Subject: Single-burner tabletop gas stove

Hello,

We supply bottled-gas cookers to small households, market stalls and rented rooms. We need a single-burner tabletop LPG stove that does a family's daily cooking. We expect to sell 100,000 a year, and our buyers compare prices first: it should cost us no more than 16 dollars ex works.

It runs on LPG at 2.8 kPa from the customer's own regulator, through a clamped hose of 9 mm bore. We want at least 2.8 kW at full flame, and a steady simmer of 0.5 kW or less for rice and milk.

It must take flat pans from 140 to 300 mm across the base as well as round-bottomed woks, with up to 12 kg on it. Front to wall, with the hose fitted, we have 470 mm. The pan should stand no higher than 150 mm above the table. People carry it about, so please keep it to 3.5 kg.

The cook lights it with one hand, without matches or batteries, about 10,000 times in its life. A sleeve or a knock must not turn the gas on. Older customers have to manage the control, so no more than 35 N of push. It must also survive someone forcing it past its end with 2 N m.

Pots boil over, and there is salt and fat everywhere. Whatever sits round the flame must lift off for washing without tools, and the stove must not slide on a wet table.

The cook stays beside it. Our markets do not demand an automatic shut-off if the flame goes out, so include one only if the price allows.

Regards,
Purchasing, household cookers

**Design reasoning**

**What the numbers ask for**

A 12 kg pot weighs 118 N; I design for 150 N. An uneven pan can stand on two opposite supports, so each must take 75 N. The flame must turn down at least 2.8 / 0.5 = 5.6 times.

**From rolling boil to simmer**

1. *Two flame rings, each with its own jet.* With one jet, a 5.6-fold turn-down leaves (1/5.6)² = 3 % of the gas pressure, about 90 Pa, to draw in air. With two, the ring shuts off and the centre simmers alone.

2. *Jets of 0.85 and 0.4 mm.* Their area is 0.69 mm². At 2.8 kPa, gas density 2.2 kg/m³ and a discharge factor of 0.9, they pass 0.069 g/s; at 46 MJ/kg that is 3.2 kW. The centre alone gives 0.58 kW. A 0.4 mm port in series with its equal jet cuts this by √2, to 0.41 kW.

3. *Mixing tubes lie flat, side by side.* Each is about 110 mm long. Upright, with 36 mm from burner rim to pan, they would use 146 of the 150 mm and leave no room for jets and feet.

4. *One grey iron burner.* Each tube narrows to a throat and widens again, so a steel core could not be drawn out in one piece; sand cores are broken up and shaken out. Aluminium would be lighter, but I put price first. The caps are 0.8 mm brass with 26 and 14 slots. They rest by weight, so they lift off.

**One hand, one control**

5. *One taper plug feeds all jets.* Two taps would need a second body, plug and knob, against the price, and a second control for the cook. Both rings are full at 90 degrees. Further on, the ring's small ports shut in turn, and from about 145 degrees to the stop at 160 only the simmer port feeds the centre.

6. *Push, then turn.* A cross pin in the stem sits in a notch of the valve cap. A 2 mm push frees it, so a sideways brush opens no gas. The rings' gas starts at 42 degrees, and the notch reaches from off to 36: a notch at off alone would leave the knob unlocked all the way between. The full push is 3.5 mm. The spring is squeezed 8 mm at 2.7 N/mm, which makes 21.6 N.

7. *A pilot lights the burner.* The centre tube and chamber hold over 30 cm³ that must fill before a spark there can work; the pilot tube holds 1.7 cm³. The pilot valve is a spool on the stem's end that opens only near full push, so the pilot goes out when the hand lets go. Its port in the plug opens at 42 degrees, past the notch, since an earlier one could be fed by a push alone. The jet then passes 5.7 cm³ of gas a second, which fills the tube in 0.3 s even without air.

8. *The same turn makes the spark.* A separate push-button igniter would need the other hand. A pawl on the stem draws a sprung hammer back about 5 mm and lets it slip. The spring force rises from 5.7 to 12 N, so the blow is about 8.9 N × 5.1 mm = 45 mJ on a piezo crystal. On the way back the pawl folds over the hammer's collar.

9. *No flame-failure shut-off.* The price aim decides this, once the stove is costed.

**Small pans, wide pans, woks**

10. *Four rocking fingers.* The smallest pan needs tips at about 61 mm radius. Four fixed posts there would let a wide pan tip once its load was 43 mm off centre. My fingers pivot at 87.5 mm radius, and a wide pan rests on tips and tails, so it stays level to 62 mm. A small pan or wok tips them 8 degrees, until a toe under each lands on the support frame.

11. *The frame sits in a square recess.* The 198 mm frame cannot turn there, and it lifts off with its fingers.

**A thin body that stays stiff**

12. *Top and both sides are one drawing in 0.5 mm stainless 430.* It needs no paint, and no joint lies in the spill well. The sides are welded to 1 mm rails, which carry the feet and the burner's cross member.

13. *The burner is set to the jets.* Nozzles of 6 mm pass through 7.5 mm holes, and the cross member's 6.5 mm holes let the M5 burner screws shift by the same 0.75 mm. The burner is tightened where it stands clear.

14. *The hose leaves sideways.* Body and knob take 395 mm of depth. A straight connector of 55 mm would leave only 20 mm for the hose to bend.

**How each piece is made at 100,000 a year**

- Top, front panel, support frame, brass caps: blanked, drawn, trimmed and pierced. The frame's hole is then flanged upward, and the free edges of top and front panel are hemmed. Cut edges at laps, the rear panel's too, are brushed round, and so is the edge of the frame's rim before enamelling, since a hand washes it. This asks for one thickness, round corners and sloping walls.
- Rear panel, rails, cross member (stainless 430), valve bracket (S355), finger holders and air shutters (DC01): progressive dies, with reliefs at the bends and a hem under the rear panel.
- Fingers, cam plate, pawl, pipe flange (DC01), badge (aluminium): blanked. The pawl is case hardened; the fingers are enamelled, as are frame and holders.
- Burner: green sand with three cores, then milled. Its wall flares from the gate to the feet, to feed them as the iron freezes.
- Valve body (aluminium), valve cap and inlet elbow (zinc): die cast with draft, then machined where they seal or guide.
- Plug, stem, jets: turned brass. The plug's cone is ground.
- Hammer and rivets: cold headed.
- Gas pipe and pilot tube: bent.
- Knob and ring (ABS), feet (TPE, for grip): injection moulded.
- Springs: coiled stainless wire.
- Bought: piezo, electrode, cross pin, sealing balls, clip, O-rings, screws, washers.

**Order of assembly**

1. Weld rear panel, rails and front panel to the top. Fit body screws, feet, knob ring and inlet elbow.
2. Build the valve: balls, jets, greased plug, spring, stem, cap. Add bracket with hammer and piezo, then pawl, clip and air shutters.
3. Bring the valve in from below and screw it to the front panel.
4. Fit electrode, pilot tube and cross member to the burner. Slide it over the nozzles, screw it down, and lay the ignition lead over the cross member.
5. Slide the pipe into the elbow, clamp its collar to the valve and test for leaks.
6. Add knob, badge, caps and pan support. Light it and set the air.

**Check against the brief**

- Depth 470 mm: met, 423 over knob and elbow; the hose runs along the back.
- Pan height 150 mm: met, 135 at the highest finger.
- Mass 3.5 kg: missed; estimated at about 3.65 kg, before any shut-off. The iron burner is the price of low cost. Would the buyer take 3.65 kg and the weight of a shut-off, or pay for an aluminium burner?
- Full flame 2.8 kW: met by calculation, 3.2.
- Simmer 0.5 kW: met by calculation, 0.41; that it burns steadily is to be tested.
- Supply of 2.8 kPa and 9 mm hose: met; the jets are sized at that pressure, and the barb is 9 mm at its root and 10.6 mm over its teeth.
- Pans 140 to 300 mm, and woks: met; tips at 61 mm radius take a base from about 125 mm, and a wok rounded to as little as 100 mm radius clears the caps by over 10 mm.
- 12 kg: to be tested. With 75 N on a tip, the toe presses the frame's 0.8 mm sheet with about 170 N.
- One-handed lighting, 10,000 times: to be tested.
- No accidental opening: met from off to 36 degrees, by the 2 mm push. Missed in the 6 degrees from there to where the gas starts: gas shut, pin unlocked. Play and tolerance of pin, plug and ports need that room; the cook feels the knob rise 2 mm as it locks. This stays open: the cap's track there must slope toward the notch, so that the spring turns the pin home, yet end in a step that still locks it. Whether the spring beats the plug's friction must be worked out.
- Push of 35 N: 21.6 N from the spring plus an estimated 8 N of seal friction; to be tested.
- Forcing with 2 N m: to be tested on pin, cap and knob.
- Lift-off cleaning: met for the pan support and caps, which only rest in place; missed for the burner body and the electrode, which are screwed in. Would the buyer accept wiping these where they stand? If not, they need a fixing that opens by hand.
- Salt and fat, and grip on a wet table: to be tested.
- Price: not costed. One valve, one burner casting, the thin one-piece top and no flame-failure device serve it.

Weak spots still open:

- If the flame blows out, gas flows until the cook shuts it. A thermocouple valve must be costed, and fitted if the total stays within 16 dollars. Its magnet adds to the push, which must be checked against 35 N.
- The pilot valve has only about 0.5 mm of stroke to spare at full push. The tolerances of pin, stem and plug must be added up against it before release.
- A 100 N shove on the knob is estimated just to yield the crease of the front panel's recess. It needs a plate behind it or a stiffer shape before release.
- Spills inside the pan support would run past a plain hole to the table. The frame's hole has a rim turned up 7 mm, which holds back about 24 cm³; more than that still runs over. It must be tested with a pot boiling over. Drips from a wok onto the burner itself will still fall through. A tray beneath the burner, to catch both, has yet to be worked out.
- The panels' cut edges within a hand's reach could cut. Those round the top's opening and under the front and rear panels are hemmed, and those at laps rounded. At the two lower rear corners this is missed: side, rail and rear panel don't meet there, and their short edges stand free.
- The pilot tube's boss is thick for the iron that feeds it; the first castings should be sectioned.

**To do next**

1. Work out how side, rail and rear panel can close the two lower rear corners; the model that follows doesn't have this yet, and release waits for it.
2. Cost the stove; the shut-off must be settled before release.
3. Get the buyer's answers on weight and on wiping the burner in place before the burner's pattern is cut.

design.py (build123d, millimetres) builds the pieces and their assembly, and ends with product, the parts list, where each made piece names the folder of its shop programs. Its other words: bodies: what moves as one, the first standing still; joins: how the copies of a body hold; joints: a tree, each at 0 in the pose drawn; after: joints that move first; holds_by: the pair that keeps a setting, or hand, or load; stops: copies that meet at the end of a range; followers: pushed along until they touch; springs: their two ends; cables: drawn only; order: each copy with the way it comes from, and how far; show: about six seconds of the product at work; carries: the load of its use; yearly: how many are made in a year; spec: the ratings, loads, sizes and flows of such a product; turn: leaves its place by turning. Part 1 of 2:

FILE: design.py
"""Single-burner tabletop LPG stove: two flame rings, push-and-turn plug valve, pilot jet, piezo igniter."""
from math import atan2, cos, degrees, hypot, radians, sin, tan

from build123d import *


# Body. Outlines are lists of corners (x, y) or (x, y, radius).
WIDTH, TOP_Z, BOTTOM_Z, REAR_Y = 300, 105, 14.5, 171
SHEET, PLAY = 0.5, 0.2
HALF = WIDTH / 2 - SHEET - PLAY
INSIDE = HALF - SHEET
FOLD_R, REAR_R, CHIN_R = 3, 8, 20
SIDE_Z = BOTTOM_Z + CHIN_R
WELL, WELL_DEPTH = (270, 306, 44), 2
SEAT, SEAT_Z = (228, 228, 48), 108.5
NEST, NEST_Z = (203, 203, 36.5), SEAT_Z - 2.5  # square recess that keeps the pan support from turning
OPENING_D, LEDGE = 170, 2
BUTT = 1.8  # the top ends so close behind the front that it backs it against a hard push
LEAN, KNOB_Y, KNOB_Z = 30, -196.5, 61.5
PANEL = Location((0, KNOB_Y, KNOB_Z), (90 - LEAN, 0, 0))
KNOB_RECESS_D, KNOB_RECESS = 62.5, 2.5
STEM_HOLE = 12
BADGE, BADGE_AT, BADGE_RECESS, BADGE_T, BADGE_BEVEL = (58, 24, 1.5), (-86, -10.5), 2, 1, 0.6
PILOT, CLEAR = 2.7, 4  # for ST3.5 tapping screws
M3_CLEAR, M4_CLEAR, M5_CLEAR, TAP_DEPTH, DRILL_DEPTH, WASHER_T = 3.4, 4.5, 6.5, 10, 12, 0.5
EDGE_PLAY = 0.08  # under trimmed edges that stand on a seat, for burr and coat
RAIL_X, RAIL_Y, RAIL_Z = 118, -20.5, BOTTOM_Z + SHEET
RAIL_L, RAIL_NOTCH, RAIL_T, RAIL_R, RAIL_H = 379, 9, 1, 19, 30
RAIL_LIP, RAIL_LIP_H, RAIL_SCREW, RAIL_FOOT, RAIL_COLLAR, RAIL_DRAIN = 12, 6, 185.5, 140, 0.85, (4, 70)
RAIL_HOLES = (-RAIL_SCREW, -RAIL_FOOT, 0, RAIL_FOOT, RAIL_SCREW)
REAR_TOP, REAR_FLANGE_Z, REAR_FLANGE, REAR_LIP, REAR_LIP_X = 97, 48, 20, 12, 126
HEM_L, HEM_W = 5, 206  # on the panels' free edges between the rails
REAR_T = 1
REAR_Z, REAR_BEND = RAIL_Z - REAR_T, REAR_R - SHEET - REAR_T
CROSS_W, CROSS_H, CROSS_T, CROSS_LEG, CROSS_LEG_W, CROSS_END, CROSS_RELIEF = 28, 12, 1.2, 104.5, 22, 126, 8
FOOT_WALL = 4

# Pan support. Holder and finger: radius from the burner's axis, height over the frame.
FRAME, FRAME_Z, FRAME_T, FRAME_HOLE, FRAME_RIM = (198, 198, 34), 111, 0.8, 126, 7
PIVOT = (87.5, 7)
HOLDER_T, HOLDER_GAP, HOLDER_END, HOLDER_H, BRIDGE_H, HOLDER_R = 1.5, 3.8, 119, 14, 6, 1
FINGER_T, ROCK, TOE_Z = 3, 8, -2.5
FINGER = [(59.5, 24.8, 5), (54.8, 16, 4), (72.5, 9.5, 7), (72.5, TOE_Z, 1.5), (78, TOE_Z, 1.5), (79, 1, 1.5),
          (94, 1, 8), (108, 6, 10), (123.5, 6, 5.5), (123.5, 18, 4.5), (89, 15.3, 100)]
LANDING = [Vector(r - PIVOT[0], TOE_Z - PIVOT[1]).rotate(Axis.Z, ROCK) + PIVOT for r in (83, 70)]  # a rocked finger's toe lies flat on it
DISH = [(0, 0), (88, 0), *[(p.X, p.Y, 4) for p in LANDING], (68, -10, 3), (0, -10)]
RIVET_D, RIVET_TAIL_D, RIVET_HOLLOW, ENAMEL_PLAY = 4, 3, (0.9, 0.5), 0.4

# Burner. Cap sections: radius, height over the body's rim. Tubes: x, bore radius at throat and end.
RIM_Z, CAP_T, SPIGOT, CAP_PLAY = 95, 0.8, 4, 0.25
OUTER_R, INNER_R, CAP_HOLE_R = 56, 20, 29
OUTER_CAP = [(OUTER_R, 9.3, 2.2), (53.3, 10, 1), (49.5, 15, 2.5), (36, 7, 2), (34.5, 3.5, 2), (30.5, CAP_T, 2), (0, CAP_T)]
INNER_CAP = [(INNER_R, 2.5, 2.5), (10, 5, 2.5), (6.5, 0, 2.5), (0, 0)]
OUTER_SLOTS, OUTER_SLOT = 26, [(51, 0.5), (36.5, -1.6), (34.4, -0.6), (34.4, -1.7), (36.3, -2.6), (51, -0.5)]
INNER_SLOTS, INNER_SLOT = 14, [(18.5, 0.4), (7.5, 2.4), (7.5, 1.6), (18.5, -0.4)]
IRON, RING_R, AIR_R, MOUTH_R, GATE_Y, TUBE_Z = 4, 41, 28, 17, 61, 66.5
RIM = RIM_Z - TUBE_Z
TUBES = [(0, 5, 7), (-RING_R, 6.5, 8.5)]
BURNER_FEET, FOOT_DROP, BURNER_FOOT_D = (42, -58), 16, 11  # either side of the burner's centre of mass
TIE_LENGTHS, TIE_H = (6, 10), 7  # an ear ties each foot to the ring's wall
FEED_R, FEED_H, GATE_H = 59.5, 10, 9  # the wall's base flares from the gate to the feet, and feeds them as the iron freezes
ELECTRODE_R, ELECTRODE_ANGLE, LUG_H = 24, 10, 6
LIGHTER_D, LIGHTER_WALL, LIGHTER_R, LIGHTER_AIR, LIGHTER_TIGHT = 5, 0.5, 12, 2.5, 0.02  # pilot tube
LIGHTER_DROP, LIGHTER_RISE, LIGHTER_L, LIGHTER_SEAT, LIGHTER_LAP = 12, 60, 31, 7.5, 8
KNEE = Location((ELECTRODE_R, -17.5, -LIGHTER_DROP), (LIGHTER_RISE - 90, 0, 0))  # from here the pilot tube aims at the spark
SPARK_PORT, SPARK_BAY, BAY_R = (2, SPIGOT + 1.5), (10, 9), ELECTRODE_R + 0.5  # width and depth from the rim

# Valve and igniter: z runs along the stem toward the knob, from the valve body's face.
UNLOCK, PUSH = 2, 3.5  # the push that frees the knob, and the full one that opens the pilot valve
NOTCH, SPARK, FULL, MEDIUM, RING_OFF, TURN = 36, 75, 90, 125, 140, 160  # knob angles; gas starts at 42, past the notch
BRACKET_T, BRACKET_H, LEGS, LEG_W, LIP_Y, LIP_COLLAR = 1.5, 19, (28, -32), 20, 12, 1.3
COVER_H, COVER_BOSS_D, COVER_BOSS_H, EAR_X, REGISTER_D, REGISTER_H = 8, 12, 7, 16, 20, 1.5
RAMP, DETENT = (FULL - 4, 3), 0.6  # the ramp's foot and run, and the height of the detent
BASE_Z = COVER_H + BRACKET_T
FACE_DEPTH = KNOB_RECESS + SHEET + BRACKET_H + BASE_Z
VALVE = PANEL * Pos(0, 0, -FACE_DEPTH)
PANEL_SCREWS = [(0, 17.5), (0, -17.5)]
CONE_D, TAPER, PLUG_L, GREASE = 16, 1 / 6, 32.5, 0.01
PLUG_HEAD_D, PLUG_HEAD_H, PLUG_BORE, POCKET_Z, DRIVE_W, DRIVE_DEPTH = 13, 6, 7, -8, 3.2, 6.5
ROWS = (-26.5, -20, -14)  # outlets to the inner, the outer and the pilot jet
# The plug's ports in each row: the knob angle at which one faces its outlet, its bore, its offset from the row.
PORTS = [[(76, 1.5, 0), (110, 1.5, 0), (148, 0.4, 0)],  # the last one is the simmer
         [(74, 2, 0), (93, 0.6, -1.2), (100, 0.5, 0), (117, 0.55, 0)],  # they shut one after the other
         [(68, 1, 0), (98, 1, 0)]]  # shut as long as the pin is in its notch
# Pilot valve: the stem ends in a spool with two O-rings 3 x 1.5; only a full push moves the lower one out of its bore.
SPOOL_D, SPOOL_BORE, SPOOL_RINGS, SPOOL_GROOVE, SPOOL_END = 4.8, 5.5, (-9.4, -15.6), (3.1, 1.85), -18
PLUG_WAY = [(PLUG_BORE / 2, -PLUG_L), (PLUG_BORE / 2, -19), (SPOOL_BORE / 2, -17.7), (SPOOL_BORE / 2, POCKET_Z - 0.5), (SPOOL_BORE / 2 + 0.25, POCKET_Z)]
PARTING_Z, INLET_Z, ROOM_Z = -20, -37, -40.5
JET_Y, PILOT_JET_Y, ARM_W, ARM_END = -116, -136, 8.5, 10.5
JETS = [*[Location((x, JET_Y, TUBE_Z), (-90, 0, 0)) for x, *_ in TUBES], Location((KNEE.position.X, PILOT_JET_Y, TUBE_Z - LIGHTER_DROP), (-90, 0, 0))]
JET_SEATS = [VALVE.inverse() * jet for jet in JETS]
JET_HOLES = [(row - seat.position.Z) / cos(radians(LEAN)) for row, seat in zip(ROWS, JET_SEATS)]
CROSSINGS = [(seat * Pos(0, 0, -depth)).position for seat, depth in zip(JET_SEATS, JET_HOLES)]
ARMS = [(degrees(atan2(p.Y, p.X)), hypot(p.X, p.Y) + ARM_END) for p in CROSSINGS]
DUCT_MOUTHS = [Rot(0, 0, angle) * Location((length, 0, row), (0, 90, 0)) for (angle, length), row in zip(ARMS, ROWS)]
DUCT_D, DUCT_END, INLET_D, BALL_D, BALL_SEAT = 5, 5, 4.5, 5.5, 4.5
PAD_X, PAD_W, FLANGE_T, FLANGE_R, FLANGE_EAR = 24, 21.5, 2.5, 10.5, 14
PAD = Location((PAD_X, 0, INLET_Z), (0, 90, 90))
STEM_D, STEM_FLAT = 8, 2.5  # gas knob stem 8 x 6.5
STEM_Z, PIN_D, PIN_L, PIN_REACH, TIGHT = 2, 3, 16, 9.5, 0.03
PIN_Z = PUSH + PIN_D / 2
HAMMER_Y, HAMMER_Z, LIFT = -17.5, BASE_Z + 9, 5.5
HAMMER_D, COLLAR_D, COLLAR_X, NOSE_X, TAIL_X = 5, 10, (2.5, 9.5), -9, 47
# The pawl, its nose along x, meets the hammer's collar whether the knob is in or out, and folds away on the return.
PAWL = [(15.7, 0.8, 1), (8, 1.8, 0.8), (8, -1.4), (5.2, -1.4, 2), (2.2, -4, 1), (-1.5, -4, 1), (-1.5, -6.6, 1), (7.5, -9.6, 3.7)]
PAWL_T, PAWL_Z, PAWL_ANGLE, PAWL_PIVOT, FOLD = 2, HAMMER_Z + 1.5, 228, (6.3, -5.5), 35
PAWL_RIVET, PAWL_POCKET = (3, 2.3), (2.8, 5)  # the rivet's shoulder and tail; the spring's hole in the stem
PAWL_PIN = Vector(PAWL_PIVOT).rotate(Axis.Z, PAWL_ANGLE)
POCKET_MOUTH = Rot(0, 0, PAWL_ANGLE) * Location((STEM_D / 2, 0, PAWL_Z + 0.8), (0, 90, 0))
CAM_T, CAM_Z = 2, PAWL_Z + PAWL_T + PLAY
CLIP_Z, CLIP_GROOVE = CAM_Z + CAM_T + PLAY, (6, 0.75)  # DIN 6799 size 6
ANVIL_X, ANVIL_W, GUIDE_X, TAB_W, TAB_H = -45, 22, (24, 44), 11, 14.5
JET_BORES = (0.4, 0.85, 0.4)
JET_THREAD, JET_RELIEF, JET_AF, JET_HEX, JET_LAND = 7, 1.1, 8, 4, 2.5
NOZZLE_D, NOZZLE_L, NOZZLE_HOLE, JET_DUCT, PILOT_NOZZLE = 6, 16, 7.5, 2.5, (3.7, 2.2)
SHUTTER_T, SHUTTER_R, SHUTTER_CORNER, SHUTTER_TAB = 0.5, 16, 12.5, (6, 22, 6)  # tab: width, reach, height
SHUTTER_WINDOW = [(-5, 6, 1), (5, 6, 1), (8, 10, 1), (0, 14, 8), (-8, 10, 1)]
# Springs: wire, outside diameter, active coils, free length, fitted length.
STEM_SPRING = (0.8, 7.7, 4, 14.5, STEM_Z - POCKET_Z)
HAMMER_SPRING = (0.7, 7.2, 6, 19, GUIDE_X[0] - COLLAR_X[1])
PAWL_SPRING = (0.3, 2.5, 10, 10.5, PAWL[1][0] - STEM_D / 2 + PAWL_POCKET[1])
SHUTTER_SPRING = (0.6, 7.8, 4, 13, 8)

# The burner's mouths and the pipe take their places from the valve.
MOUTH_Y = JET_Y + JET_HEX + SHUTTER_SPRING[4] + SHUTTER_T
LIGHTER_Y = PILOT_JET_Y + JET_HEX + NOZZLE_L - LIGHTER_LAP
CROSS_Z = TUBE_Z - FOOT_DROP
INLET = VALVE * PAD
PIPE_Y, PIPE_Z = INLET.position.Y, INLET.position.Z
PIPE_D, PIPE_WALL, PIPE_X, PIPE_R, PIPE_OUT, PIPE_COLLAR = 12, 1.2, 76, 30, 10, (16, 2)
BACK_Y = REAR_Y - SHEET
ELBOW_Y, BARB_L, ELBOW_EAR, ELBOW_EAR_L, SOCKET = 22, 40, 15, 10, (12.4, 14)
CORD, SQUEEZED, GLAND_L = 2, 1.5, 2.8  # an O-ring 12 x 2 at each end of the pipe

# Knob and ring, in heights over the panel's face.
KNOB_R, KNOB_FACE, GRIP_TOP = 23, 10, 24
KNOB_BACK, KNOB_WALL, HUB_Z, STEM_TIP, CRUSH, BEAD, BEAD_Z, BEAD_GROOVE = 3, 2, 4, 20, 0.2, 0.3, 17, (7.2, 1.5)
STEM_GROOVES = [(CLIP_Z, CLIP_GROOVE), (FACE_DEPTH + BEAD_Z - BEAD_GROOVE[1] / 2, BEAD_GROOVE)]
SPOOL_GROOVES = [(z - SPOOL_GROOVE[1] / 2, SPOOL_GROOVE) for z in SPOOL_RINGS]
GRIP_LOBE, GRIP_WAIST, GRIP_REACH = 8.7, 6.5, 11.5
LOW_MARK = 152
RING_FLOOR, RING_PEGS, PEG_D, PEG_HEAD = 1.5, [(17.5, 0), (-17.5, 0)], 3, (5, 1)

FLIP = Rot(180, 0, 0)
BASE = (Align.CENTER, Align.CENTER, Align.MIN)
OUTWARD, UPWARD = (Align.MIN, Align.CENTER), (Align.CENTER, Align.MIN)


def rounded(corners):
    """A face from an outline."""
    with BuildSketch() as face:
        with BuildLine():
            Polyline([c[:2] for c in corners], close=True)
        make_face()
        for x, y, radius in (c for c in corners if len(c) == 3):
            fillet(face.vertices().sort_by_distance((x, y, 0))[0], radius)
    return face.sketch


def folded(plane, line, t, radius, width):
    """A strip whose middle follows the line, with that inside radius at each bend."""
    with BuildPart() as strip:
        with BuildLine(plane) as path:
            FilletPolyline(line, radius=radius + t / 2)
        start, way = path.wire() @ 0, path.wire() % 0
        with BuildSketch(Plane(start, x_dir=plane.z_dir, z_dir=way)):
            Rectangle(width, t)
        sweep(path=path.wire())
    return strip.part


def hem(edge, z, side, t):
    """An open hem along x, folded up from a level sheet whose middle lies at z; its bend reaches y = edge, and the sheet lies on that side."""
    root, bend, high = edge + side * HEM_L, edge + side * t / 2, z + 2.2 * t
    return folded(Plane.YZ, [(root, z), (bend, z), (bend, high), (root, high)], t, t / 2, HEM_W)


def turned(corners):
    """A solid of revolution about z from an outline of radii and heights."""
    with BuildPart() as solid:
        with BuildSketch(Plane.XZ):
            add(rounded(corners))
        revolve(axis=Axis.Z)
    return solid.part


def drilled(d, depth):
    """What a drill takes out, down from z = 0."""
    return turned([(0, 0), (d / 2, 0), (d / 2, -depth), (0, -depth - 0.3 * d)])


def face_y(z):
    return KNOB_Y + (z - KNOB_Z) * tan(radians(LEAN))


def cone_r(z):
    return (CONE_D + z * TAPER) / 2


def polar(r, angle):
    return r * cos(radians(angle)), r * sin(radians(angle))


# ---------------------------------------------------------------- body

def top_form():
    """The outside of the top as it leaves the draw die."""
    with BuildPart() as form:
        with BuildSketch(Plane.XY.offset(SIDE_Z - 3)), Locations((0, REAR_Y)):
            RectangleRounded(2 * HALF, 420, REAR_R, align=(Align.CENTER, Align.MAX))
        extrude(amount=TOP_Z - SIDE_Z + 3)
        fillet(form.edges().group_by(Axis.Z)[-1], FOLD_R)
        split(bisect_by=Plane.XZ.offset(-face_y(SIDE_Z)), keep=Keep.BOTTOM)
        with BuildSketch(Plane.XY.offset(TOP_Z)):
            RectangleRounded(*WELL)
        extrude(amount=-WELL_DEPTH, taper=62, mode=Mode.SUBTRACT)
        with BuildSketch(Plane.XY.offset(TOP_Z - WELL_DEPTH)):
            RectangleRounded(*SEAT)
        extrude(amount=SEAT_Z - TOP_Z + WELL_DEPTH, taper=62)
        with Locations((0, 0, NEST_Z - LEDGE)):  # sunk rim of the opening
            Cone(OPENING_D / 2 + 2, OPENING_D / 2 + 8, SEAT_Z - NEST_Z + LEDGE, align=BASE, mode=Mode.SUBTRACT)
        with BuildSketch(Plane.XY.offset(SEAT_Z)):
            RectangleRounded(*NEST)
        extrude(amount=NEST_Z - SEAT_Z, taper=30, mode=Mode.SUBTRACT)
        creases = [e for e in form.edges().filter_by(Plane.XY) if abs(e.center().X) < WELL[0] / 2 + 1 and abs(e.center().Y) < WELL[1] / 2 + 1]
        inner = [e for e in creases if max(abs((e @ 0).X), abs((e @ 0).Y)) < NEST[0] / 2 + 0.5]
        fillet([e for e in creases if e not in inner], FOLD_R)
        fillet([form.edges().sort_by_distance(e @ 0.5)[0] for e in inner], 1.5)
    return form.part


def make_top():
    with BuildPart() as top:
        add(top_form())
        offset(amount=-SHEET, openings=[top.faces().sort_by(Axis.Z)[0], top.faces().sort_by(Axis.Y)[0]])
        with BuildSketch(Plane.YZ):  # sides and rear lip
            add(rounded([(face_y(SIDE_Z) + BUTT, SIDE_Z), (REAR_Y - REAR_R, SIDE_Z), (REAR_Y - REAR_R, TOP_Z - 10), (REAR_Y + 1, TOP_Z - 10),
                         (REAR_Y + 1, FRAME_Z), (face_y(FRAME_Z) + BUTT, FRAME_Z)]))
        extrude(amount=WIDTH, both=True, mode=Mode.INTERSECT)
        r, z = OPENING_D / 2, NEST_Z - LEDGE
        Hole(r + 1)
        add(turned([(r + 1.3, z), (r, z, 0.7), (r, z - 1.5, 0.7), (r + 4, z - 1.5), (r + 4, z - 1),  # hem round the opening
                    (r + 0.5, z - 1, 0.2), (r + 0.5, z - 0.5, 0.2), (r + 1.3, z - 0.5)]))
    return top.part


def front_form():
    """The outside of the front panel, a cap that slides over the top and the rails."""
    with BuildPart() as form:
        high, corner = TOP_Z + PLAY + SHEET, FOLD_R + PLAY + SHEET
        with BuildSketch(Plane.XZ.offset(-face_y(TOP_Z) - 12)):
            add(rounded([(-WIDTH / 2, BOTTOM_Z, CHIN_R), (WIDTH / 2, BOTTOM_Z, CHIN_R), (WIDTH / 2, high, corner), (-WIDTH / 2, high, corner)]))
        extrude(amount=80)
        split(bisect_by=Plane(PANEL), keep=Keep.BOTTOM)
        fillet(form.faces().filter_by(Plane(PANEL))[0].edges(), 2)
        with BuildSketch(Plane(PANEL)):
            Circle(KNOB_RECESS_D / 2)
        extrude(amount=-KNOB_RECESS, taper=45, mode=Mode.SUBTRACT)
        fillet(form.edges(Select.LAST).filter_by(Plane(PANEL)), 1.5)
        with BuildSketch(Plane(PANEL)), Locations(BADGE_AT):
            RectangleRounded(BADGE[0] + 6, BADGE[1] + 6, BADGE[2] + 3)
        extrude(amount=-BADGE_RECESS, taper=45, mode=Mode.SUBTRACT)
        fillet(form.edges(Select.LAST).filter_by(Plane(PANEL)), 1.5)
    return form.part


def make_front_panel():
    with BuildPart() as panel:
        add(front_form())
        offset(amount=-SHEET, openings=panel.faces().sort_by(Axis.Y)[-1])
        with BuildSketch(Plane.YZ):  # the rim laps the top for the welds, and widens downward to take the screws
            add(rounded([(-250, 0), (face_y(0) + 24, 0), (face_y(FRAME_Z) + 9, FRAME_Z), (-250, FRAME_Z)]))
        extrude(amount=WIDTH, both=True, mode=Mode.INTERSECT)
        with Locations(PANEL):
            Hole(STEM_HOLE / 2, 5)
            with Locations(PANEL_SCREWS):
                Hole(M3_CLEAR / 2, 5)
            with Locations(RING_PEGS):
                Hole((PEG_D + PLAY) / 2, 5)
        add(hem(face_y(BOTTOM_Z) + 23.2, BOTTOM_Z + SHEET / 2, -1, SHEET))
        with Locations((0, RAIL_Y - RAIL_SCREW, BOTTOM_Z)), GridLocations(2 * RAIL_X, 0, 2, 1):
            Hole(CLEAR / 2, 2)
    return panel.part


def rear_outline(side, low):
    """The rear panel in x and z, its flanges laid flat as far as side and low."""
    relief, sill = HALF - REAR_R - 1, REAR_Z + 3
    half = [(REAR_LIP_X, low), (REAR_LIP_X, sill), (INSIDE, sill, CHIN_R - 1), (INSIDE, REAR_FLANGE_Z - 1.5),
            (relief, REAR_FLANGE_Z - 1.5), (relief, REAR_FLANGE_Z), (side, REAR_FLANGE_Z), (side, REAR_TOP)]
    return half + [(-x, *rest) for x, *rest in reversed(half)]

def make_rear_panel():
    m = REAR_T / 2
    with BuildPart() as panel:
        with BuildSketch(Plane.XZ):
            add(rounded(rear_outline(HALF - REAR_R, REAR_Z + 2 * REAR_T)))
            with Locations((PIPE_X, PIPE_Z)):
                Circle(PIPE_D / 2 + 0.5, mode=Mode.SUBTRACT)
                with GridLocations(2 * ELBOW_EAR, 0, 2, 1):
                    Circle(M4_CLEAR / 2, mode=Mode.SUBTRACT)
        extrude(amount=REAR_T)
        add(folded(Plane.XY.offset((REAR_TOP + REAR_FLANGE_Z) / 2), [(m - INSIDE, -REAR_FLANGE), (m - INSIDE, -m), (INSIDE - m, -m), (INSIDE - m, -REAR_FLANGE)],
                   REAR_T, REAR_BEND, REAR_TOP - REAR_FLANGE_Z))
        add(folded(Plane.YZ, [(-m, REAR_Z + 3), (-m, REAR_Z + m), (-REAR_LIP, REAR_Z + m)], REAR_T, REAR_T, 2 * REAR_LIP_X))
        add(hem(-REAR_LIP - 2, REAR_Z + m, 1, REAR_T))
        with Locations((0, RAIL_Y + RAIL_SCREW - BACK_Y, REAR_Z)), GridLocations(2 * RAIL_X, 0, 2, 1):
            Hole(CLEAR / 2, 2)
    return panel.part


def make_rail():
    m, out = RAIL_T / 2, INSIDE - RAIL_X - RAIL_T / 2
    with BuildPart() as rail:
        add(folded(Plane.XZ, [(0, m), (out, m), (out, RAIL_H)], RAIL_T, RAIL_R, RAIL_L - 2 * RAIL_NOTCH))
        add(folded(Plane.XZ, [(0, m), (m - RAIL_LIP, m), (m - RAIL_LIP, RAIL_LIP_H)], RAIL_T, RAIL_T, RAIL_L - 2 * RAIL_NOTCH))
        with BuildSketch():
            RectangleRounded(2 * RAIL_NOTCH, RAIL_L, 3)
        extrude(amount=RAIL_T)
        with Locations([(0, y) for y in RAIL_HOLES]):  # drawn holes for the screws
            Cylinder((PILOT + RAIL_T) / 2, RAIL_T + RAIL_COLLAR, align=BASE)
            Hole(PILOT / 2)
        with GridLocations(0, 2 * RAIL_DRAIN[1], 1, 2):
            Hole(RAIL_DRAIN[0] / 2)
    return rail.part


def make_cross_member():
    """A channel that carries the burner; its two legs are screwed under the rails."""
    m = CROSS_T / 2
    y, x, sole = CROSS_W / 2 - m, CROSS_LEG - m, RAIL_Z - CROSS_Z - m
    with BuildPart() as member:
        add(folded(Plane.YZ, [(-y, -CROSS_H), (-y, -m), (y, -m), (y, -CROSS_H)], CROSS_T, CROSS_T, 2 * (CROSS_LEG - CROSS_RELIEF)))
        add(folded(Plane.XZ, [(-CROSS_END, sole), (-x, sole), (-x, -m), (x, -m), (x, sole), (CROSS_END, sole)], CROSS_T, CROSS_T, CROSS_LEG_W))
        with Locations([(foot, 0) for foot in BURNER_FEET]):  # wide holes, so that the burner can follow the jets
            Hole(M5_CLEAR / 2)
        with GridLocations(2 * RAIL_X, 0, 2, 1):
            Hole(M4_CLEAR / 2)
    return member.part

def make_foot():
    return turned([(7.5, 0), (11, 0), (10.95, 3), (8.5, RAIL_Z, 1), (CLEAR / 2, RAIL_Z), (CLEAR / 2, RAIL_Z - FOOT_WALL), (5.7, RAIL_Z - FOOT_WALL, 1)])


def make_badge():
    with BuildPart() as badge:
        with BuildSketch():
            RectangleRounded(*BADGE)
        extrude(amount=BADGE_T)
        chamfer(badge.edges().group_by(Axis.Z)[-1], BADGE_BEVEL)
    return badge.part


# ---------------------------------------------------------------- pan support

def frame_form():
    with BuildPart() as form:
        with BuildSketch():
            RectangleRounded(*FRAME)
        extrude(amount=-22)
        fillet(form.edges().group_by(Axis.Z)[-1], 2)
        add(turned(DISH), mode=Mode.SUBTRACT)
        fillet(form.edges().filter_by(GeomType.CIRCLE).sort_by(SortBy.RADIUS)[-1], 4)
    return form.part


def make_support_frame():
    with BuildPart() as frame:
        add(frame_form())
        offset(amount=-FRAME_T, openings=frame.faces().sort_by(Axis.Z)[0])
        with BuildSketch(Plane.XY.offset(NEST_Z + EDGE_PLAY - FRAME_Z)):
            Rectangle(WIDTH, WIDTH)
            Circle(FRAME[0] / 2 - 5, mode=Mode.SUBTRACT)
        extrude(amount=-20, mode=Mode.SUBTRACT)
        r, floor = FRAME_HOLE / 2, DISH[-1][1]
        Hole(r + 2.5)
        add(turned([(r, floor + FRAME_RIM), (r, floor - FRAME_T, 1.5 + FRAME_T), (r + 3, floor - FRAME_T), (r + 3, floor),  # upturned rim against spills
                    (r + FRAME_T, floor, 1.5), (r + FRAME_T, floor + FRAME_RIM)]))
    return frame.part


def cheek_outline():
    """One cheek of a holder, from the bridge's foot round to the bridge's top."""
    root, nose = HOLDER_END - HOLDER_T - HOLDER_R, PIVOT[0] - HOLDER_H / 2
    return [(root, 0), (nose, 0, 6.5), (nose, HOLDER_H, 6.5), (root - 1, HOLDER_H, 4), (root - 1, BRIDGE_H, 0.8), (root, BRIDGE_H)]


def make_holder():
    y, x = (HOLDER_GAP + HOLDER_T) / 2, HOLDER_END - HOLDER_T / 2
    with BuildPart() as holder:
        for side, hole in ((1, RIVET_D), (-1, RIVET_TAIL_D)):
            with BuildSketch(Plane.XZ.offset(-side * y)):
                add(rounded(cheek_outline()))
                with Locations(PIVOT):
                    Circle((hole + ENAMEL_PLAY) / 2, mode=Mode.SUBTRACT)
            extrude(amount=HOLDER_T / 2, both=True)
        add(folded(Plane.XY.offset(BRIDGE_H / 2), [(x - 5, y), (x, y), (x, -y), (x - 5, -y)], HOLDER_T, HOLDER_R, BRIDGE_H))
    return holder.part


def make_finger():
    with BuildPart() as finger:
        with BuildSketch(Plane.XZ):
            add(rounded(FINGER))
            with Locations(PIVOT):
                Circle((RIVET_D + ENAMEL_PLAY) / 2, mode=Mode.SUBTRACT)
        extrude(amount=FINGER_T / 2, both=True)
    return finger.part


def rivet_outline(tail):
    """A shoulder rivet, its head under z = 0, ending in that tail."""
    shoulder = HOLDER_T + HOLDER_GAP
    return [(0, -1.4), (3, -1.4, 0.5), (3, 0), (RIVET_D / 2, 0), (RIVET_D / 2, shoulder), (RIVET_TAIL_D / 2, shoulder),
            *[(r, shoulder + HOLDER_T + z, *radius) for r, z, *radius in tail]]


def make_rivet():
    bore, depth = RIVET_HOLLOW
    return turned(rivet_outline([(RIVET_TAIL_D / 2, 0), (2.3, 0), (2.3, 0.8, 0.6), (bore, 0.8, 0.6), (bore, -depth), (0, -depth)]))


# ---------------------------------------------------------------- burner

def cap_form(section):
    return turned([(0, -SPIGOT - 2), (section[0][0], -SPIGOT - 2), *section])


def slotted_cap(section, slot, count):
    with BuildPart() as cap:
        add(cap_form(section))
        offset(amount=-CAP_T, openings=cap.faces().sort_by(Axis.Z)[0])
        split(bisect_by=Plane.XY.offset(EDGE_PLAY - SPIGOT))
        with BuildSketch(), PolarLocations(0, count):
            add(rounded(slot))
        extrude(amount=20, both=True, mode=Mode.SUBTRACT)
    return cap.part


def make_outer_cap():
    with BuildPart() as cap:
        add(slotted_cap(OUTER_CAP, OUTER_SLOT, OUTER_SLOTS))
        Hole(CAP_HOLE_R)
    return cap.part


def make_inner_cap():
    return slotted_cap(INNER_CAP, INNER_SLOT, INNER_SLOTS)


def venturi(x, throat, end, wall, ahead):
    """A mixing tube's bore, or with a wall its outside; it starts so far ahead of the mouth."""
    bell, length = MOUTH_R - IRON + wall, -MOUTH_Y + end + wall
    tube = turned([(0, -ahead), (bell, -ahead), (bell, 8 + wall / 2, 5), (throat + wall, 24 + wall / 2, 15), (end + wall, length, end + wall - 1), (0, length)])
    return tube.rotate(Axis.Z, 90).moved(Location((x, MOUTH_Y, 0), (-90, 0, 0)))


def burner_outside(stock):
    """The casting's outside, with stock on the rims, the mouths and the feet. It parts at z = 0."""
    seat = KNEE * Pos(0, 0, LIGHTER_SEAT)
    with BuildPart() as boss:  # for the pilot tube
        with BuildSketch(), Locations((seat.position.X, seat.position.Y + 1)):
            Circle(6)
        extrude(amount=-LIGHTER_DROP, taper=3)
        split(bisect_by=Plane(seat))
    with BuildPart() as body:
        for height in (RIM + stock, -IRON / 2):
            with BuildSketch():
                Circle(OUTER_R + 1.5)
            extrude(amount=height, taper=1.5)
        for tube in TUBES:
            add(venturi(*tube, IRON, stock))
        with BuildSketch(), Locations((-RING_R / 2, MOUTH_Y + 4)):  # web between the tubes
            Rectangle(RING_R, 40, align=UPWARD)
        extrude(amount=IRON / 2, both=True, taper=3)
        for height, taper in ((FEED_H, 14), (-IRON / 2, 1.5)):  # flare
            with BuildSketch():
                Circle(FEED_R)
                with Locations((0, RAIL_Y - BURNER_FOOT_D / 2)):
                    Rectangle(WIDTH, WIDTH, align=UPWARD, mode=Mode.INTERSECT)
            extrude(amount=height, taper=taper)
        with BuildSketch(), Locations([(x, RAIL_Y) for x in BURNER_FEET]):
            Circle(BURNER_FOOT_D / 2)
        extrude(amount=-FOOT_DROP - stock, taper=1.5)
        for x, length in zip(BURNER_FEET, TIE_LENGTHS):  # ears
            with BuildSketch(), Locations((x + length / 2, RAIL_Y)):
                SlotCenterToCenter(length, BURNER_FOOT_D)
            extrude(amount=TIE_H, both=True, taper=1.5)
        add(boss.part)
        with BuildSketch(), Locations((0, OUTER_R - 1)):  # runner
            Rectangle(14, 28, align=UPWARD)
        extrude(amount=GATE_H, taper=3)
    return body.part


def burner_rooms(past):
    """What the head core forms: both chambers, and the air gap between them."""
    floor, high = IRON / 2, RIM + past
    cup, near, far, lean = INNER_R - IRON - 1, AIR_R + IRON + 0.5, OUTER_R - IRON - 1, high * tan(radians(1))
    with BuildPart() as rooms:
        add(turned([(INNER_R + 1, -floor), (AIR_R - 0.5, -floor), (AIR_R - 0.5 + lean, high), (INNER_R + 1 - lean, high)]))
        with BuildSketch(Plane.XY.offset(-floor)):  # lug for electrode and pilot tube, and the bridge of the inner tube
            Rectangle(RING_R, 28, rotation=-8, align=OUTWARD)
            Rectangle(RING_R, 22, rotation=-90, align=OUTWARD)
        extrude(amount=LUG_H, mode=Mode.SUBTRACT)
        add(turned([(near, floor, 3), (far, floor, 3), (far + lean, high), (near - lean, high)]))
        add(venturi(*TUBES[0], IRON, 0), mode=Mode.SUBTRACT)
        add(turned([(0, floor), (cup, floor, 3), (cup + lean, high), (0, high)]))
    return rooms.part


def mouth_bars(stock):
    """The bar across each mouth that the jet passes through."""
    with BuildPart() as bars:
        with BuildSketch(Plane.XZ.offset(stock - MOUTH_Y)), Locations([(x, 0) for x, *_ in TUBES]):
            Rectangle(2 * MOUTH_R - 6, 12)
        extrude(amount=-stock - 5)
    return bars.part


def make_burner():
    with BuildPart() as burner:
        add(burner_outside(0))
        split(bisect_by=Plane.XZ.offset(-GATE_Y))
        add([burner_rooms(2), *[venturi(*tube, 0, 2) for tube in TUBES]], mode=Mode.SUBTRACT)
        add(mouth_bars(0))
        with BuildSketch(Plane.XY.offset(RIM)):  # spigots for the caps
            for radius in (OUTER_R, INNER_R):
                Circle(radius + 4)
                Circle(radius - CAP_T - CAP_PLAY, mode=Mode.SUBTRACT)
        extrude(amount=-SPIGOT, mode=Mode.SUBTRACT)
        with Locations(Location((0, 0, RIM), (0, 0, ELECTRODE_ANGLE))):  # ignition port under the cap's skirt, and room behind the electrode
            with Locations((INNER_R - 3, 0)):
                Box(10, SPARK_PORT[0], 2 * SPARK_PORT[1], mode=Mode.SUBTRACT)
            with Locations((BAY_R, 0)):
                Hole(SPARK_BAY[0] / 2, SPARK_BAY[1])
        with Locations([Location((x, MOUTH_Y, 0), (90, 0, 0)) for x, *_ in TUBES]):
            Hole(NOZZLE_HOLE / 2, 8)
        with Locations(polar(ELECTRODE_R, ELECTRODE_ANGLE)):  # M6
            Hole(3, LUG_H)
        with Locations(KNEE):
            Cylinder((LIGHTER_D - LIGHTER_TIGHT) / 2, LIGHTER_L + 1, align=BASE, mode=Mode.SUBTRACT)
        with Locations([(x, RAIL_Y, -FOOT_DROP) for x in BURNER_FEET]):  # M5
            Hole(2.5, TAP_DEPTH)
            add(drilled(4.2, DRILL_DEPTH), rotation=(180, 0, 0), mode=Mode.SUBTRACT)
    return burner.part


def make_pilot_tube():
    """It slips over the pilot jet, draws air through a cross hole, and ends below the spark."""
    start = Vector(KNEE.position.X, LIGHTER_Y, -LIGHTER_DROP)
    with BuildPart() as tube:
        with BuildLine() as path:
            FilletPolyline(start, KNEE.position, (KNEE * Pos(0, 0, LIGHTER_L)).position, radius=LIGHTER_R)
        with BuildSketch(Plane(start, z_dir=(0, 1, 0))):
            Circle(LIGHTER_D / 2)
            Circle(LIGHTER_D / 2 - LIGHTER_WALL, mode=Mode.SUBTRACT)
        sweep(path=path.wire())
        with Locations(start + (0, LIGHTER_LAP + LIGHTER_AIR / 2, 0)):
            Cylinder(LIGHTER_AIR / 2, 2 * LIGHTER_D, mode=Mode.SUBTRACT)
    return tube.part


def make_shutter():
    width, reach, high = SHUTTER_TAB
    m = SHUTTER_T / 2
    with BuildPart() as shutter:
        with BuildSketch():
            RectangleRounded(2 * SHUTTER_R, 2 * SHUTTER_R, SHUTTER_CORNER)
            Circle((NOZZLE_D + PLAY) / 2, mode=Mode.SUBTRACT)
            with PolarLocations(0, 2):
                add(rounded(SHUTTER_WINDOW), mode=Mode.SUBTRACT)
        extrude(amount=SHUTTER_T)
        add(folded(Plane.YZ, [(1 - SHUTTER_R, m), (m - reach, m), (m - reach, high)], SHUTTER_T, SHUTTER_T, width))
    return shutter.part


# ---------------------------------------------------------------- valve

def valve_arm(seat, crossing, angle, length):
    """The arm round one outlet duct, with a boss that tapers to the width of its jet's hexagon."""
    parting, row, tip = Plane.XY.offset(PARTING_Z), crossing.Z - PARTING_Z, seat.position
    front = max(row + ARM_W / 2, 1.5)
    with BuildPart() as arm:
        with BuildSketch(parting) as boss, Locations((tip.X, (tip.Y + crossing.Y) / 2)):
            SlotCenterToCenter(tip.Y - crossing.Y, JET_AF + 2 * (PARTING_Z - tip.Z) * tan(radians(1.5)), rotation=90)
        extrude(amount=front - 0.5, taper=1.5)
        split(bisect_by=Plane(seat * Location((0, -ARM_W / 2, 0), (90, 0, 0))), keep=Keep.BOTTOM)
        extrude(boss.sketch, amount=tip.Z - 3 - PARTING_Z, taper=1.5)
        for height in (front, min(row - ARM_W / 2, -1.5)):
            with BuildSketch(parting):
                RectangleRounded(length, ARM_W, 0.8, rotation=angle, align=OUTWARD)
            extrude(amount=height, taper=1.5)
        split(bisect_by=Plane(seat), keep=Keep.BOTTOM)
    return arm.part


def valve_casting():
    """The valve body as it leaves the die, with 0.5 of stock in the cone and on its faces."""
    parting, end = Plane.XY.offset(PARTING_Z), INLET_Z - FLANGE_EAR - 6
    with BuildPart() as pad:
        for height in (3, end - PARTING_Z):
            with BuildSketch(parting), Locations((PAD_X - 3, 0)):
                Rectangle(8.6, PAD_W)
            extrude(amount=height, taper=1.2)
        chamfer(pad.edges().filter_by(Axis.X).group_by(Axis.Z)[0], 6)
    with BuildPart() as body:
        add([valve_arm(seat, crossing, *arm) for seat, crossing, arm in zip(JET_SEATS, CROSSINGS, ARMS)])
        with BuildSketch(parting):  # barrel
            Circle(REGISTER_D / 2 + 1.2)
        extrude(amount=0.5 - PARTING_Z, taper=1.5)
        add(turned([(0, PARTING_Z), (REGISTER_D / 2 + 1.2, PARTING_Z), (8, ROOM_Z - 3, 2), (0, ROOM_Z - 3)]))
        with BuildSketch(parting):  # screw ears
            SlotCenterToCenter(2 * EAR_X, 9)
        extrude(amount=0.5 - REGISTER_H - PARTING_Z, taper=1.5)
        with BuildSketch(parting):  # inlet duct
            Rectangle(PAD_X - 3, 8.5, align=OUTWARD)
        extrude(amount=INLET_Z - 4.5 - PARTING_Z, taper=1.5)
        add(pad.part)
        add(turned([(0, 1), (cone_r(1) - 0.5, 1), (cone_r(ROOM_Z) - 0.5, ROOM_Z, 1), (0, ROOM_Z)]), mode=Mode.SUBTRACT)
    return body.part


def seat_outline():
    """The plug's seat. It ends in a straight bore, so that the plug can sink as it wears."""
    relief = 0.5 - PLUG_L
    return [(cone_r(0), 0), (cone_r(relief), relief), (cone_r(relief), relief - 1.5)]


def valve_machined():
    with BuildPart() as body:
        add(valve_casting())
        split(bisect_by=Plane.XY, keep=Keep.BOTTOM)
        with BuildSketch(Plane.XY.offset(-REGISTER_H)):  # the register centres the cap on the cone
            Circle(EAR_X + 6)
            Circle(REGISTER_D / 2, mode=Mode.SUBTRACT)
        extrude(amount=REGISTER_H, mode=Mode.SUBTRACT)
        add(turned([(0, 0), *seat_outline(), (0, seat_outline()[-1][1])]), mode=Mode.SUBTRACT)
        for (_, length), mouth, seat, depth in zip(ARMS, DUCT_MOUTHS, JET_SEATS, JET_HOLES):
            with Locations(mouth):
                Hole(DUCT_D / 2, length - DUCT_END)
                Hole((BALL_D - TIGHT) / 2, BALL_SEAT)
            with Locations(seat):  # M5 x 0.5
                add(drilled(4.5, depth), mode=Mode.SUBTRACT)
                Hole(2.5, JET_THREAD + 1)
        with Locations(PAD):
            Box(PAD_W + 0.5, 50, 5, align=BASE, mode=Mode.SUBTRACT)
            Hole(INLET_D / 2, PAD_X - 1)
            Hole((PIPE_COLLAR[0] + 2 * PLAY) / 2, PIPE_COLLAR[1] + SQUEEZED)
            with GridLocations(0, 2 * FLANGE_EAR, 1, 2):  # M4
                Hole(2, TAP_DEPTH)
                add(drilled(3.3, DRILL_DEPTH), mode=Mode.SUBTRACT)
        with Locations((0, 0, -REGISTER_H)), GridLocations(2 * EAR_X, 0, 2, 1):  # M4
            Hole(2, TAP_DEPTH)
            add(drilled(3.3, DRILL_DEPTH), mode=Mode.SUBTRACT)
    return body.part


def make_valve_body():
    r = BALL_D / 2
    with BuildPart() as body:
        add(valve_machined())
        with Locations(DUCT_MOUTHS):  # a ring punch stakes each mouth over its ball
            add(turned([(r + 0.3, 0), (r + 0.3, -0.7), (r + 0.9, 0)]), mode=Mode.SUBTRACT)
            add(turned([(r - 0.25, -0.2), (r, -0.2), (r, -1.3), (r - 0.25, -1)]))
    return body.part


def make_plug():
    with BuildPart() as plug:
        add(turned([(cone_r(-PLUG_L) - GREASE, -PLUG_L), (cone_r(-1) - GREASE, -1), (PLUG_HEAD_D / 2, -1), (PLUG_HEAD_D / 2, PLUG_HEAD_H),
                    (STEM_D / 2 + 0.1, PLUG_HEAD_H), (STEM_D / 2 + 0.1, POCKET_Z), *reversed(PLUG_WAY)]))
        with Locations((0, 0, PLUG_HEAD_H - DRIVE_DEPTH)):  # slot for the cross pin
            Box(DRIVE_W, 20, 10, align=BASE, mode=Mode.SUBTRACT)
        for (outlet, _), row, ports in zip(ARMS, ROWS, PORTS):
            for angle, d, shift in ports:
                with Locations(Rot(0, 0, outlet - angle) * Location((0, 0, row + shift), (0, 90, 0))):
                    Cylinder(d / 2, 10, align=BASE, mode=Mode.SUBTRACT)
    return plug.part

def make_valve_cap():
    track, roof, (foot, run) = REGISTER_D / 2 + 0.05, PIN_Z + PIN_D / 2, RAMP
    land = roof - UNLOCK
    with BuildPart() as cap:
        with BuildSketch(Plane.XY.offset(-REGISTER_H)):
            Circle(track + 2.5)
            SlotCenterToCenter(2 * EAR_X, 9)
        extrude(amount=COVER_H + REGISTER_H, taper=1.5)
        with BuildSketch(Plane.XY.offset(COVER_H)):
            Circle(COVER_BOSS_D / 2)
        extrude(amount=COVER_BOSS_H, taper=1.5)
        with BuildSketch():
            Circle(track)
        extrude(amount=-REGISTER_H, mode=Mode.SUBTRACT)
        with BuildSketch():
            Circle(PLUG_HEAD_D / 2 + 0.7)
        extrude(amount=PLUG_HEAD_H + 0.5, taper=2.5, mode=Mode.SUBTRACT)
        for sectors, height in (([(0, TURN)], land), ([(0, NOTCH), (foot, TURN)], roof)):  # the pin's track: notch from off to just short of the gas, a land on which the pilot valve stays shut, free run
            with BuildSketch(Plane.XY.rotated((0, 0, 90))):
                for angle in (0, NOTCH, TURN):
                    Rectangle(20, PIN_D + 0.55, rotation=angle, align=OUTWARD)
                for start, end in sectors:
                    add(rounded([(0, 0), *[polar(30, a) for a in (start, (start + end) / 2, end)]]))
                Circle(track, mode=Mode.INTERSECT)
            extrude(amount=height, taper=2, mode=Mode.SUBTRACT)
        with BuildSketch(Plane.YZ.rotated((0, 0, 90 + foot))):  # the ramp marks full flame, and leads the pin over the land toward off
            add(rounded([(1, 0), (1, roof), (0, roof), (-run, land), (-run, 0)]))
        ramp = extrude(amount=track, mode=Mode.PRIVATE)
        add(ramp & turned([(0, 0), (track - 0.05, 0), (track - 0.25, roof), (0, roof)]), mode=Mode.SUBTRACT)
        with Locations(Rot(0, 0, 90 + RING_OFF) * Location((PLUG_HEAD_D / 2 + 0.9, 0, roof + 1 - DETENT), (0, 90, 0))):  # a click marks where the ring shuts
            Cylinder(1, 3, align=BASE)
        Hole((STEM_D + 0.03) / 2)
        with Locations((0, 0, -REGISTER_H)), GridLocations(2 * EAR_X, 0, 2, 1):
            Cone(2.2, 2.55, COVER_H + REGISTER_H, align=BASE, mode=Mode.SUBTRACT)
    return cap.part


def stem_section(play):
    with BuildSketch() as section:
        Circle(STEM_D / 2 + play)
        with Locations((0, STEM_FLAT + play)):
            Rectangle(20, 10, align=UPWARD, mode=Mode.SUBTRACT)
    return section.sketch


def make_stem():
    r, tip = STEM_D / 2, FACE_DEPTH + STEM_TIP
    with BuildPart() as stem:
        add(turned([(0, SPOOL_END), (SPOOL_D / 2, SPOOL_END), (SPOOL_D / 2, STEM_Z), (r, STEM_Z), (r, tip), (0, tip)]))
        chamfer([stem.edges().sort_by(Axis.Z)[k] for k in (0, -1)], 0.5)
        for z, (d, width) in STEM_GROOVES + SPOOL_GROOVES:
            with BuildSketch(Plane.XY.offset(z)):
                Circle(r)
                Circle(d / 2, mode=Mode.SUBTRACT)
            extrude(amount=width, mode=Mode.SUBTRACT)
        with Locations((0, STEM_FLAT + r, CAM_Z)):
            Box(STEM_D, STEM_D, tip, align=BASE, mode=Mode.SUBTRACT)
        with Locations(Location((0, 0, PIN_Z), (90, 0, 0))):
            Hole((PIN_D - TIGHT) / 2)
        with Locations(POCKET_MOUTH):
            add(drilled(*PAWL_POCKET), mode=Mode.SUBTRACT)
    return stem.part

def make_jet(bore, nozzle=NOZZLE_D, duct=JET_DUCT):
    tip = JET_HEX + NOZZLE_L
    with BuildPart() as jet:
        with BuildSketch():
            RegularPolygon(JET_AF / 2, 6, major_radius=False)
        extrude(amount=JET_HEX)
        add(turned([(0, -JET_THREAD), (2.1, -JET_THREAD), (2.5, 0.4 - JET_THREAD), (2.5, -JET_RELIEF), (2.1, -JET_RELIEF), (2.1, 0),  # M5 x 0.5 and its relief
                    (2.1, 1), (nozzle / 2, 1), (nozzle / 2, tip - 1), (nozzle / 2 - 1, tip), (0, tip)]))
        with Locations(Pos(0, 0, -JET_THREAD) * FLIP):
            add(drilled(duct, JET_THREAD + tip - JET_LAND), mode=Mode.SUBTRACT)
        Hole(bore / 2)
    return jet.part


def make_inner_jet():
    return make_jet(JET_BORES[0])


def make_outer_jet():
    return make_jet(JET_BORES[1])


def make_pilot_jet():
    return make_jet(JET_BORES[2], *PILOT_NOZZLE)


def coil(wire, outer, coils, free, fitted):
    return turned([(outer / 2 - wire, 0), (outer / 2, 0), (outer / 2, fitted), (outer / 2 - wire, fitted)])


def make_stem_spring():
    return coil(*STEM_SPRING)


def make_hammer_spring():
    return coil(*HAMMER_SPRING)


def make_pawl_spring():
    return coil(*PAWL_SPRING)


def make_shutter_spring():
    return coil(*SHUTTER_SPRING)


# ---------------------------------------------------------------- igniter

def bracket_outline():
    """The plate, with a tongue at the left that springs under the hammer's blow."""
    left, right, ear, neck = ANVIL_X + 3, GUIDE_X[1] - 3, EAR_X + 7, LEG_W / 2 + 3
    low, high, top = HAMMER_Y - ANVIL_W / 2, HAMMER_Y + ANVIL_W / 2, LEGS[0] - 12
    return [(left, low), (right, low, 2), (right, high, 2), (ear, high, 2), (ear, 7, 2), (neck, top, 2),
            (-neck, top, 2), (-ear, 7, 2), (-ear, high, 6), (left, high)]


def bracket_window():
    """The opening from which the first guide tab is bent up."""
    left, right, half = GUIDE_X[0] - TAB_H - 2, GUIDE_X[0] + 4.5, TAB_W / 2 + 2
    return [(left, HAMMER_Y - half), (right, HAMMER_Y - half), (right, HAMMER_Y + half), (left, HAMMER_Y + half)]


def make_bracket():
    t, m = BRACKET_T, BRACKET_T / 2
    with BuildPart() as bracket:
        with BuildSketch():
            add(rounded(bracket_outline()))
            add(rounded(bracket_window()), mode=Mode.SUBTRACT)
            Circle(COVER_BOSS_D / 2 + PLAY, mode=Mode.SUBTRACT)
            with GridLocations(2 * EAR_X, 0, 2, 1):
                Circle(M4_CLEAR / 2, mode=Mode.SUBTRACT)
        extrude(amount=-t)
        for y, side, root in zip(LEGS, (1, -1), (13, 5)):  # a leg to the panel on each side of the stem
            add(folded(Plane.YZ, [(y - side * root, -m), (y - side * m, -m), (y - side * m, BRACKET_H - m), (side * LIP_Y, BRACKET_H - m)], t, t, LEG_W))
        guide = (HAMMER_D + PLAY, TAB_W)
        for x, root, hole, width in ((ANVIL_X - m, 5, M4_CLEAR, ANVIL_W), (GUIDE_X[0] + m, 5, *guide), (GUIDE_X[1] + m, -5, *guide)):
            add(folded(Plane.XZ.offset(-HAMMER_Y), [(x + root, -m), (x, -m), (x, TAB_H)], t, t, width))
            with Locations(Location((x, HAMMER_Y, HAMMER_Z - BASE_Z), (0, 90, 0))):
                Hole(hole / 2, t)
        with Locations((0, 0, BRACKET_H - t - LIP_COLLAR)), Locations(PANEL_SCREWS):  # drawn holes, tapped M3
            Cylinder((3 + t) / 2, LIP_COLLAR, align=BASE)
            Hole(1.5, 4)
    return bracket.part


def cam_outline():
    """The plate that carries the pawl, turned so that its lobe lies over the pivot."""
    half = [(-7.5, 7.5, 7), (3, 7.5, 7), (11.9, 2.5, 3)]
    turn = degrees(atan2(PAWL_PIN.Y, PAWL_PIN.X))
    return [(*tuple(Vector(x, y).rotate(Axis.Z, turn))[:2], r) for x, y, r in half + [(x, -y, r) for x, y, r in reversed(half)]]


def make_cam():
    with BuildPart() as cam:
        with BuildSketch():
            add(rounded(cam_outline()))
            add(stem_section(PLAY / 2), mode=Mode.SUBTRACT)
            with Locations(PAWL_PIN):
                Circle((PAWL_RIVET[1] + PLAY / 2) / 2, mode=Mode.SUBTRACT)
        extrude(amount=CAM_T)
    return cam.part


def make_pawl():
    """Its tail bears on the stem while its nose draws the hammer back."""
    with BuildPart() as pawl:
        with BuildSketch():
            add(rounded(PAWL))
            with Locations(PAWL_PIVOT):
                Circle((PAWL_RIVET[0] + PLAY) / 2, mode=Mode.SUBTRACT)
        extrude(amount=PAWL_T)
    return pawl.part


def pawl_rivet_outline(tail):
    """A shoulder rivet, its head under z = 0, ending in that tail."""
    (d, neck), shoulder = PAWL_RIVET, PAWL_T + PLAY
    return [(0, -0.8), (2.5, -0.8, 0.3), (2.5, 0), (d / 2, 0), (d / 2, shoulder), (neck / 2, shoulder),
            *[(r, shoulder + CAM_T + z, *radius) for r, z, *radius in tail]]


def make_pawl_rivet():
    return turned(pawl_rivet_outline([(PAWL_RIVET[1] / 2, 0), (1.8, 0), (1.8, 0.7, 0.5), (0, 0.7)]))


def hammer_outline():
    r, (front, back) = HAMMER_D / 2, COLLAR_X
    return [(0, NOSE_X), (2, NOSE_X, 0.5), (2, front, 0.4), (COLLAR_D / 2, front, 0.2), (COLLAR_D / 2, back, 0.5), (r, back, 0.3), (r, TAIL_X, 0.5), (0, TAIL_X)]


def make_hammer():
    return turned(hammer_outline())


# ---------------------------------------------------------------- gas inlet

def bent_pipe(start):
    with BuildPart() as pipe:
        with BuildLine() as path:
            FilletPolyline((start, PIPE_Y), (PIPE_X, PIPE_Y), (PIPE_X, BACK_Y + PIPE_OUT), radius=PIPE_R)
        with BuildSketch(Plane(path.wire() @ 0, z_dir=path.wire() % 0)):
            Circle(PIPE_D / 2)
            Circle(PIPE_D / 2 - PIPE_WALL, mode=Mode.SUBTRACT)
        sweep(path=path.wire())
        chamfer(pipe.faces().sort_by(Axis.Y)[-1].outer_wire().edges(), 0.5)
    return pipe.part


def make_pipe():
    """The flange draws its upset collar against an O-ring in the valve; its plain end slides in the elbow."""
    start = PAD_X - PIPE_COLLAR[1]
    with BuildPart() as pipe:
        add(bent_pipe(start))
        with BuildSketch(Plane((start, PIPE_Y, 0), z_dir=(1, 0, 0))):
            Circle(PIPE_COLLAR[0] / 2)
            Circle(PIPE_D / 2 - PIPE_WALL, mode=Mode.SUBTRACT)
        extrude(amount=PIPE_COLLAR[1])
    return pipe.part


def flange_outline():
    side, end = FLANGE_R + 1, FLANGE_EAR + 6.5
    return [(side, 0, 14), (4, end, 4), (-4, end, 4), (-side, 0, 14), (-4, -end, 4), (4, -end, 4)]


def make_flange():
    with BuildPart() as flange:
        with BuildSketch():
            add(rounded(flange_outline()))
        extrude(amount=FLANGE_T)
        Hole(PIPE_D / 2 + PLAY)
        with GridLocations(0, 2 * FLANGE_EAR, 1, 2):
            Hole(M4_CLEAR / 2)
    return flange.part


def elbow_outside():
    """A socket along y with two screw ears, and along x a barb for LPG hose of 9 mm bore."""
    teeth = [p for z in (BARB_L - 21, BARB_L - 14, BARB_L - 7) for p in ((4.5, z), (5.3, z + 0.8))]
    with BuildPart() as elbow:
        add(turned([(0, 0), (9.5, 0), (9.5, 4.5, 1), (8.2, 6, 1), (8.2, SOCKET[1] + 1.5, 1.5), (6, SOCKET[1] + 2.5, 1), (6, ELBOW_Y + 6, 3.5), (0, ELBOW_Y + 6.5)]),
            rotation=(-90, 0, 0))
        with GridLocations(2 * ELBOW_EAR, 0, 2, 1):
            add(turned([(0, 0), (4.2, 0), (4.2, ELBOW_EAR_L, 1), (0, ELBOW_EAR_L + 0.3)]), rotation=(-90, 0, 0))
        with BuildSketch():
            Rectangle(2 * ELBOW_EAR, ELBOW_EAR_L - 1.5, align=UPWARD)
        extrude(amount=2, both=True, taper=3)
        with Locations(Location((0, ELBOW_Y, 0), (0, 90, 0))):
            add(turned([(0, 0), (4.5, 0), *teeth, (4.3, BARB_L), (0, BARB_L)]))
    return elbow.part


def elbow_cores():
    socket = turned([(0, 0), (5.9, 0), (5.5, SOCKET[1] - 0.3), (3.7, SOCKET[1] - 0.3), (3.4, ELBOW_Y + 4, 1.5), (0, ELBOW_Y + 4)])
    barb = turned([(0, 0), (2.2, 0), (3, BARB_L), (0, BARB_L)])
    return socket.rotate(Axis.X, -90), barb.moved(Location((0, ELBOW_Y, 0), (0, 90, 0)))
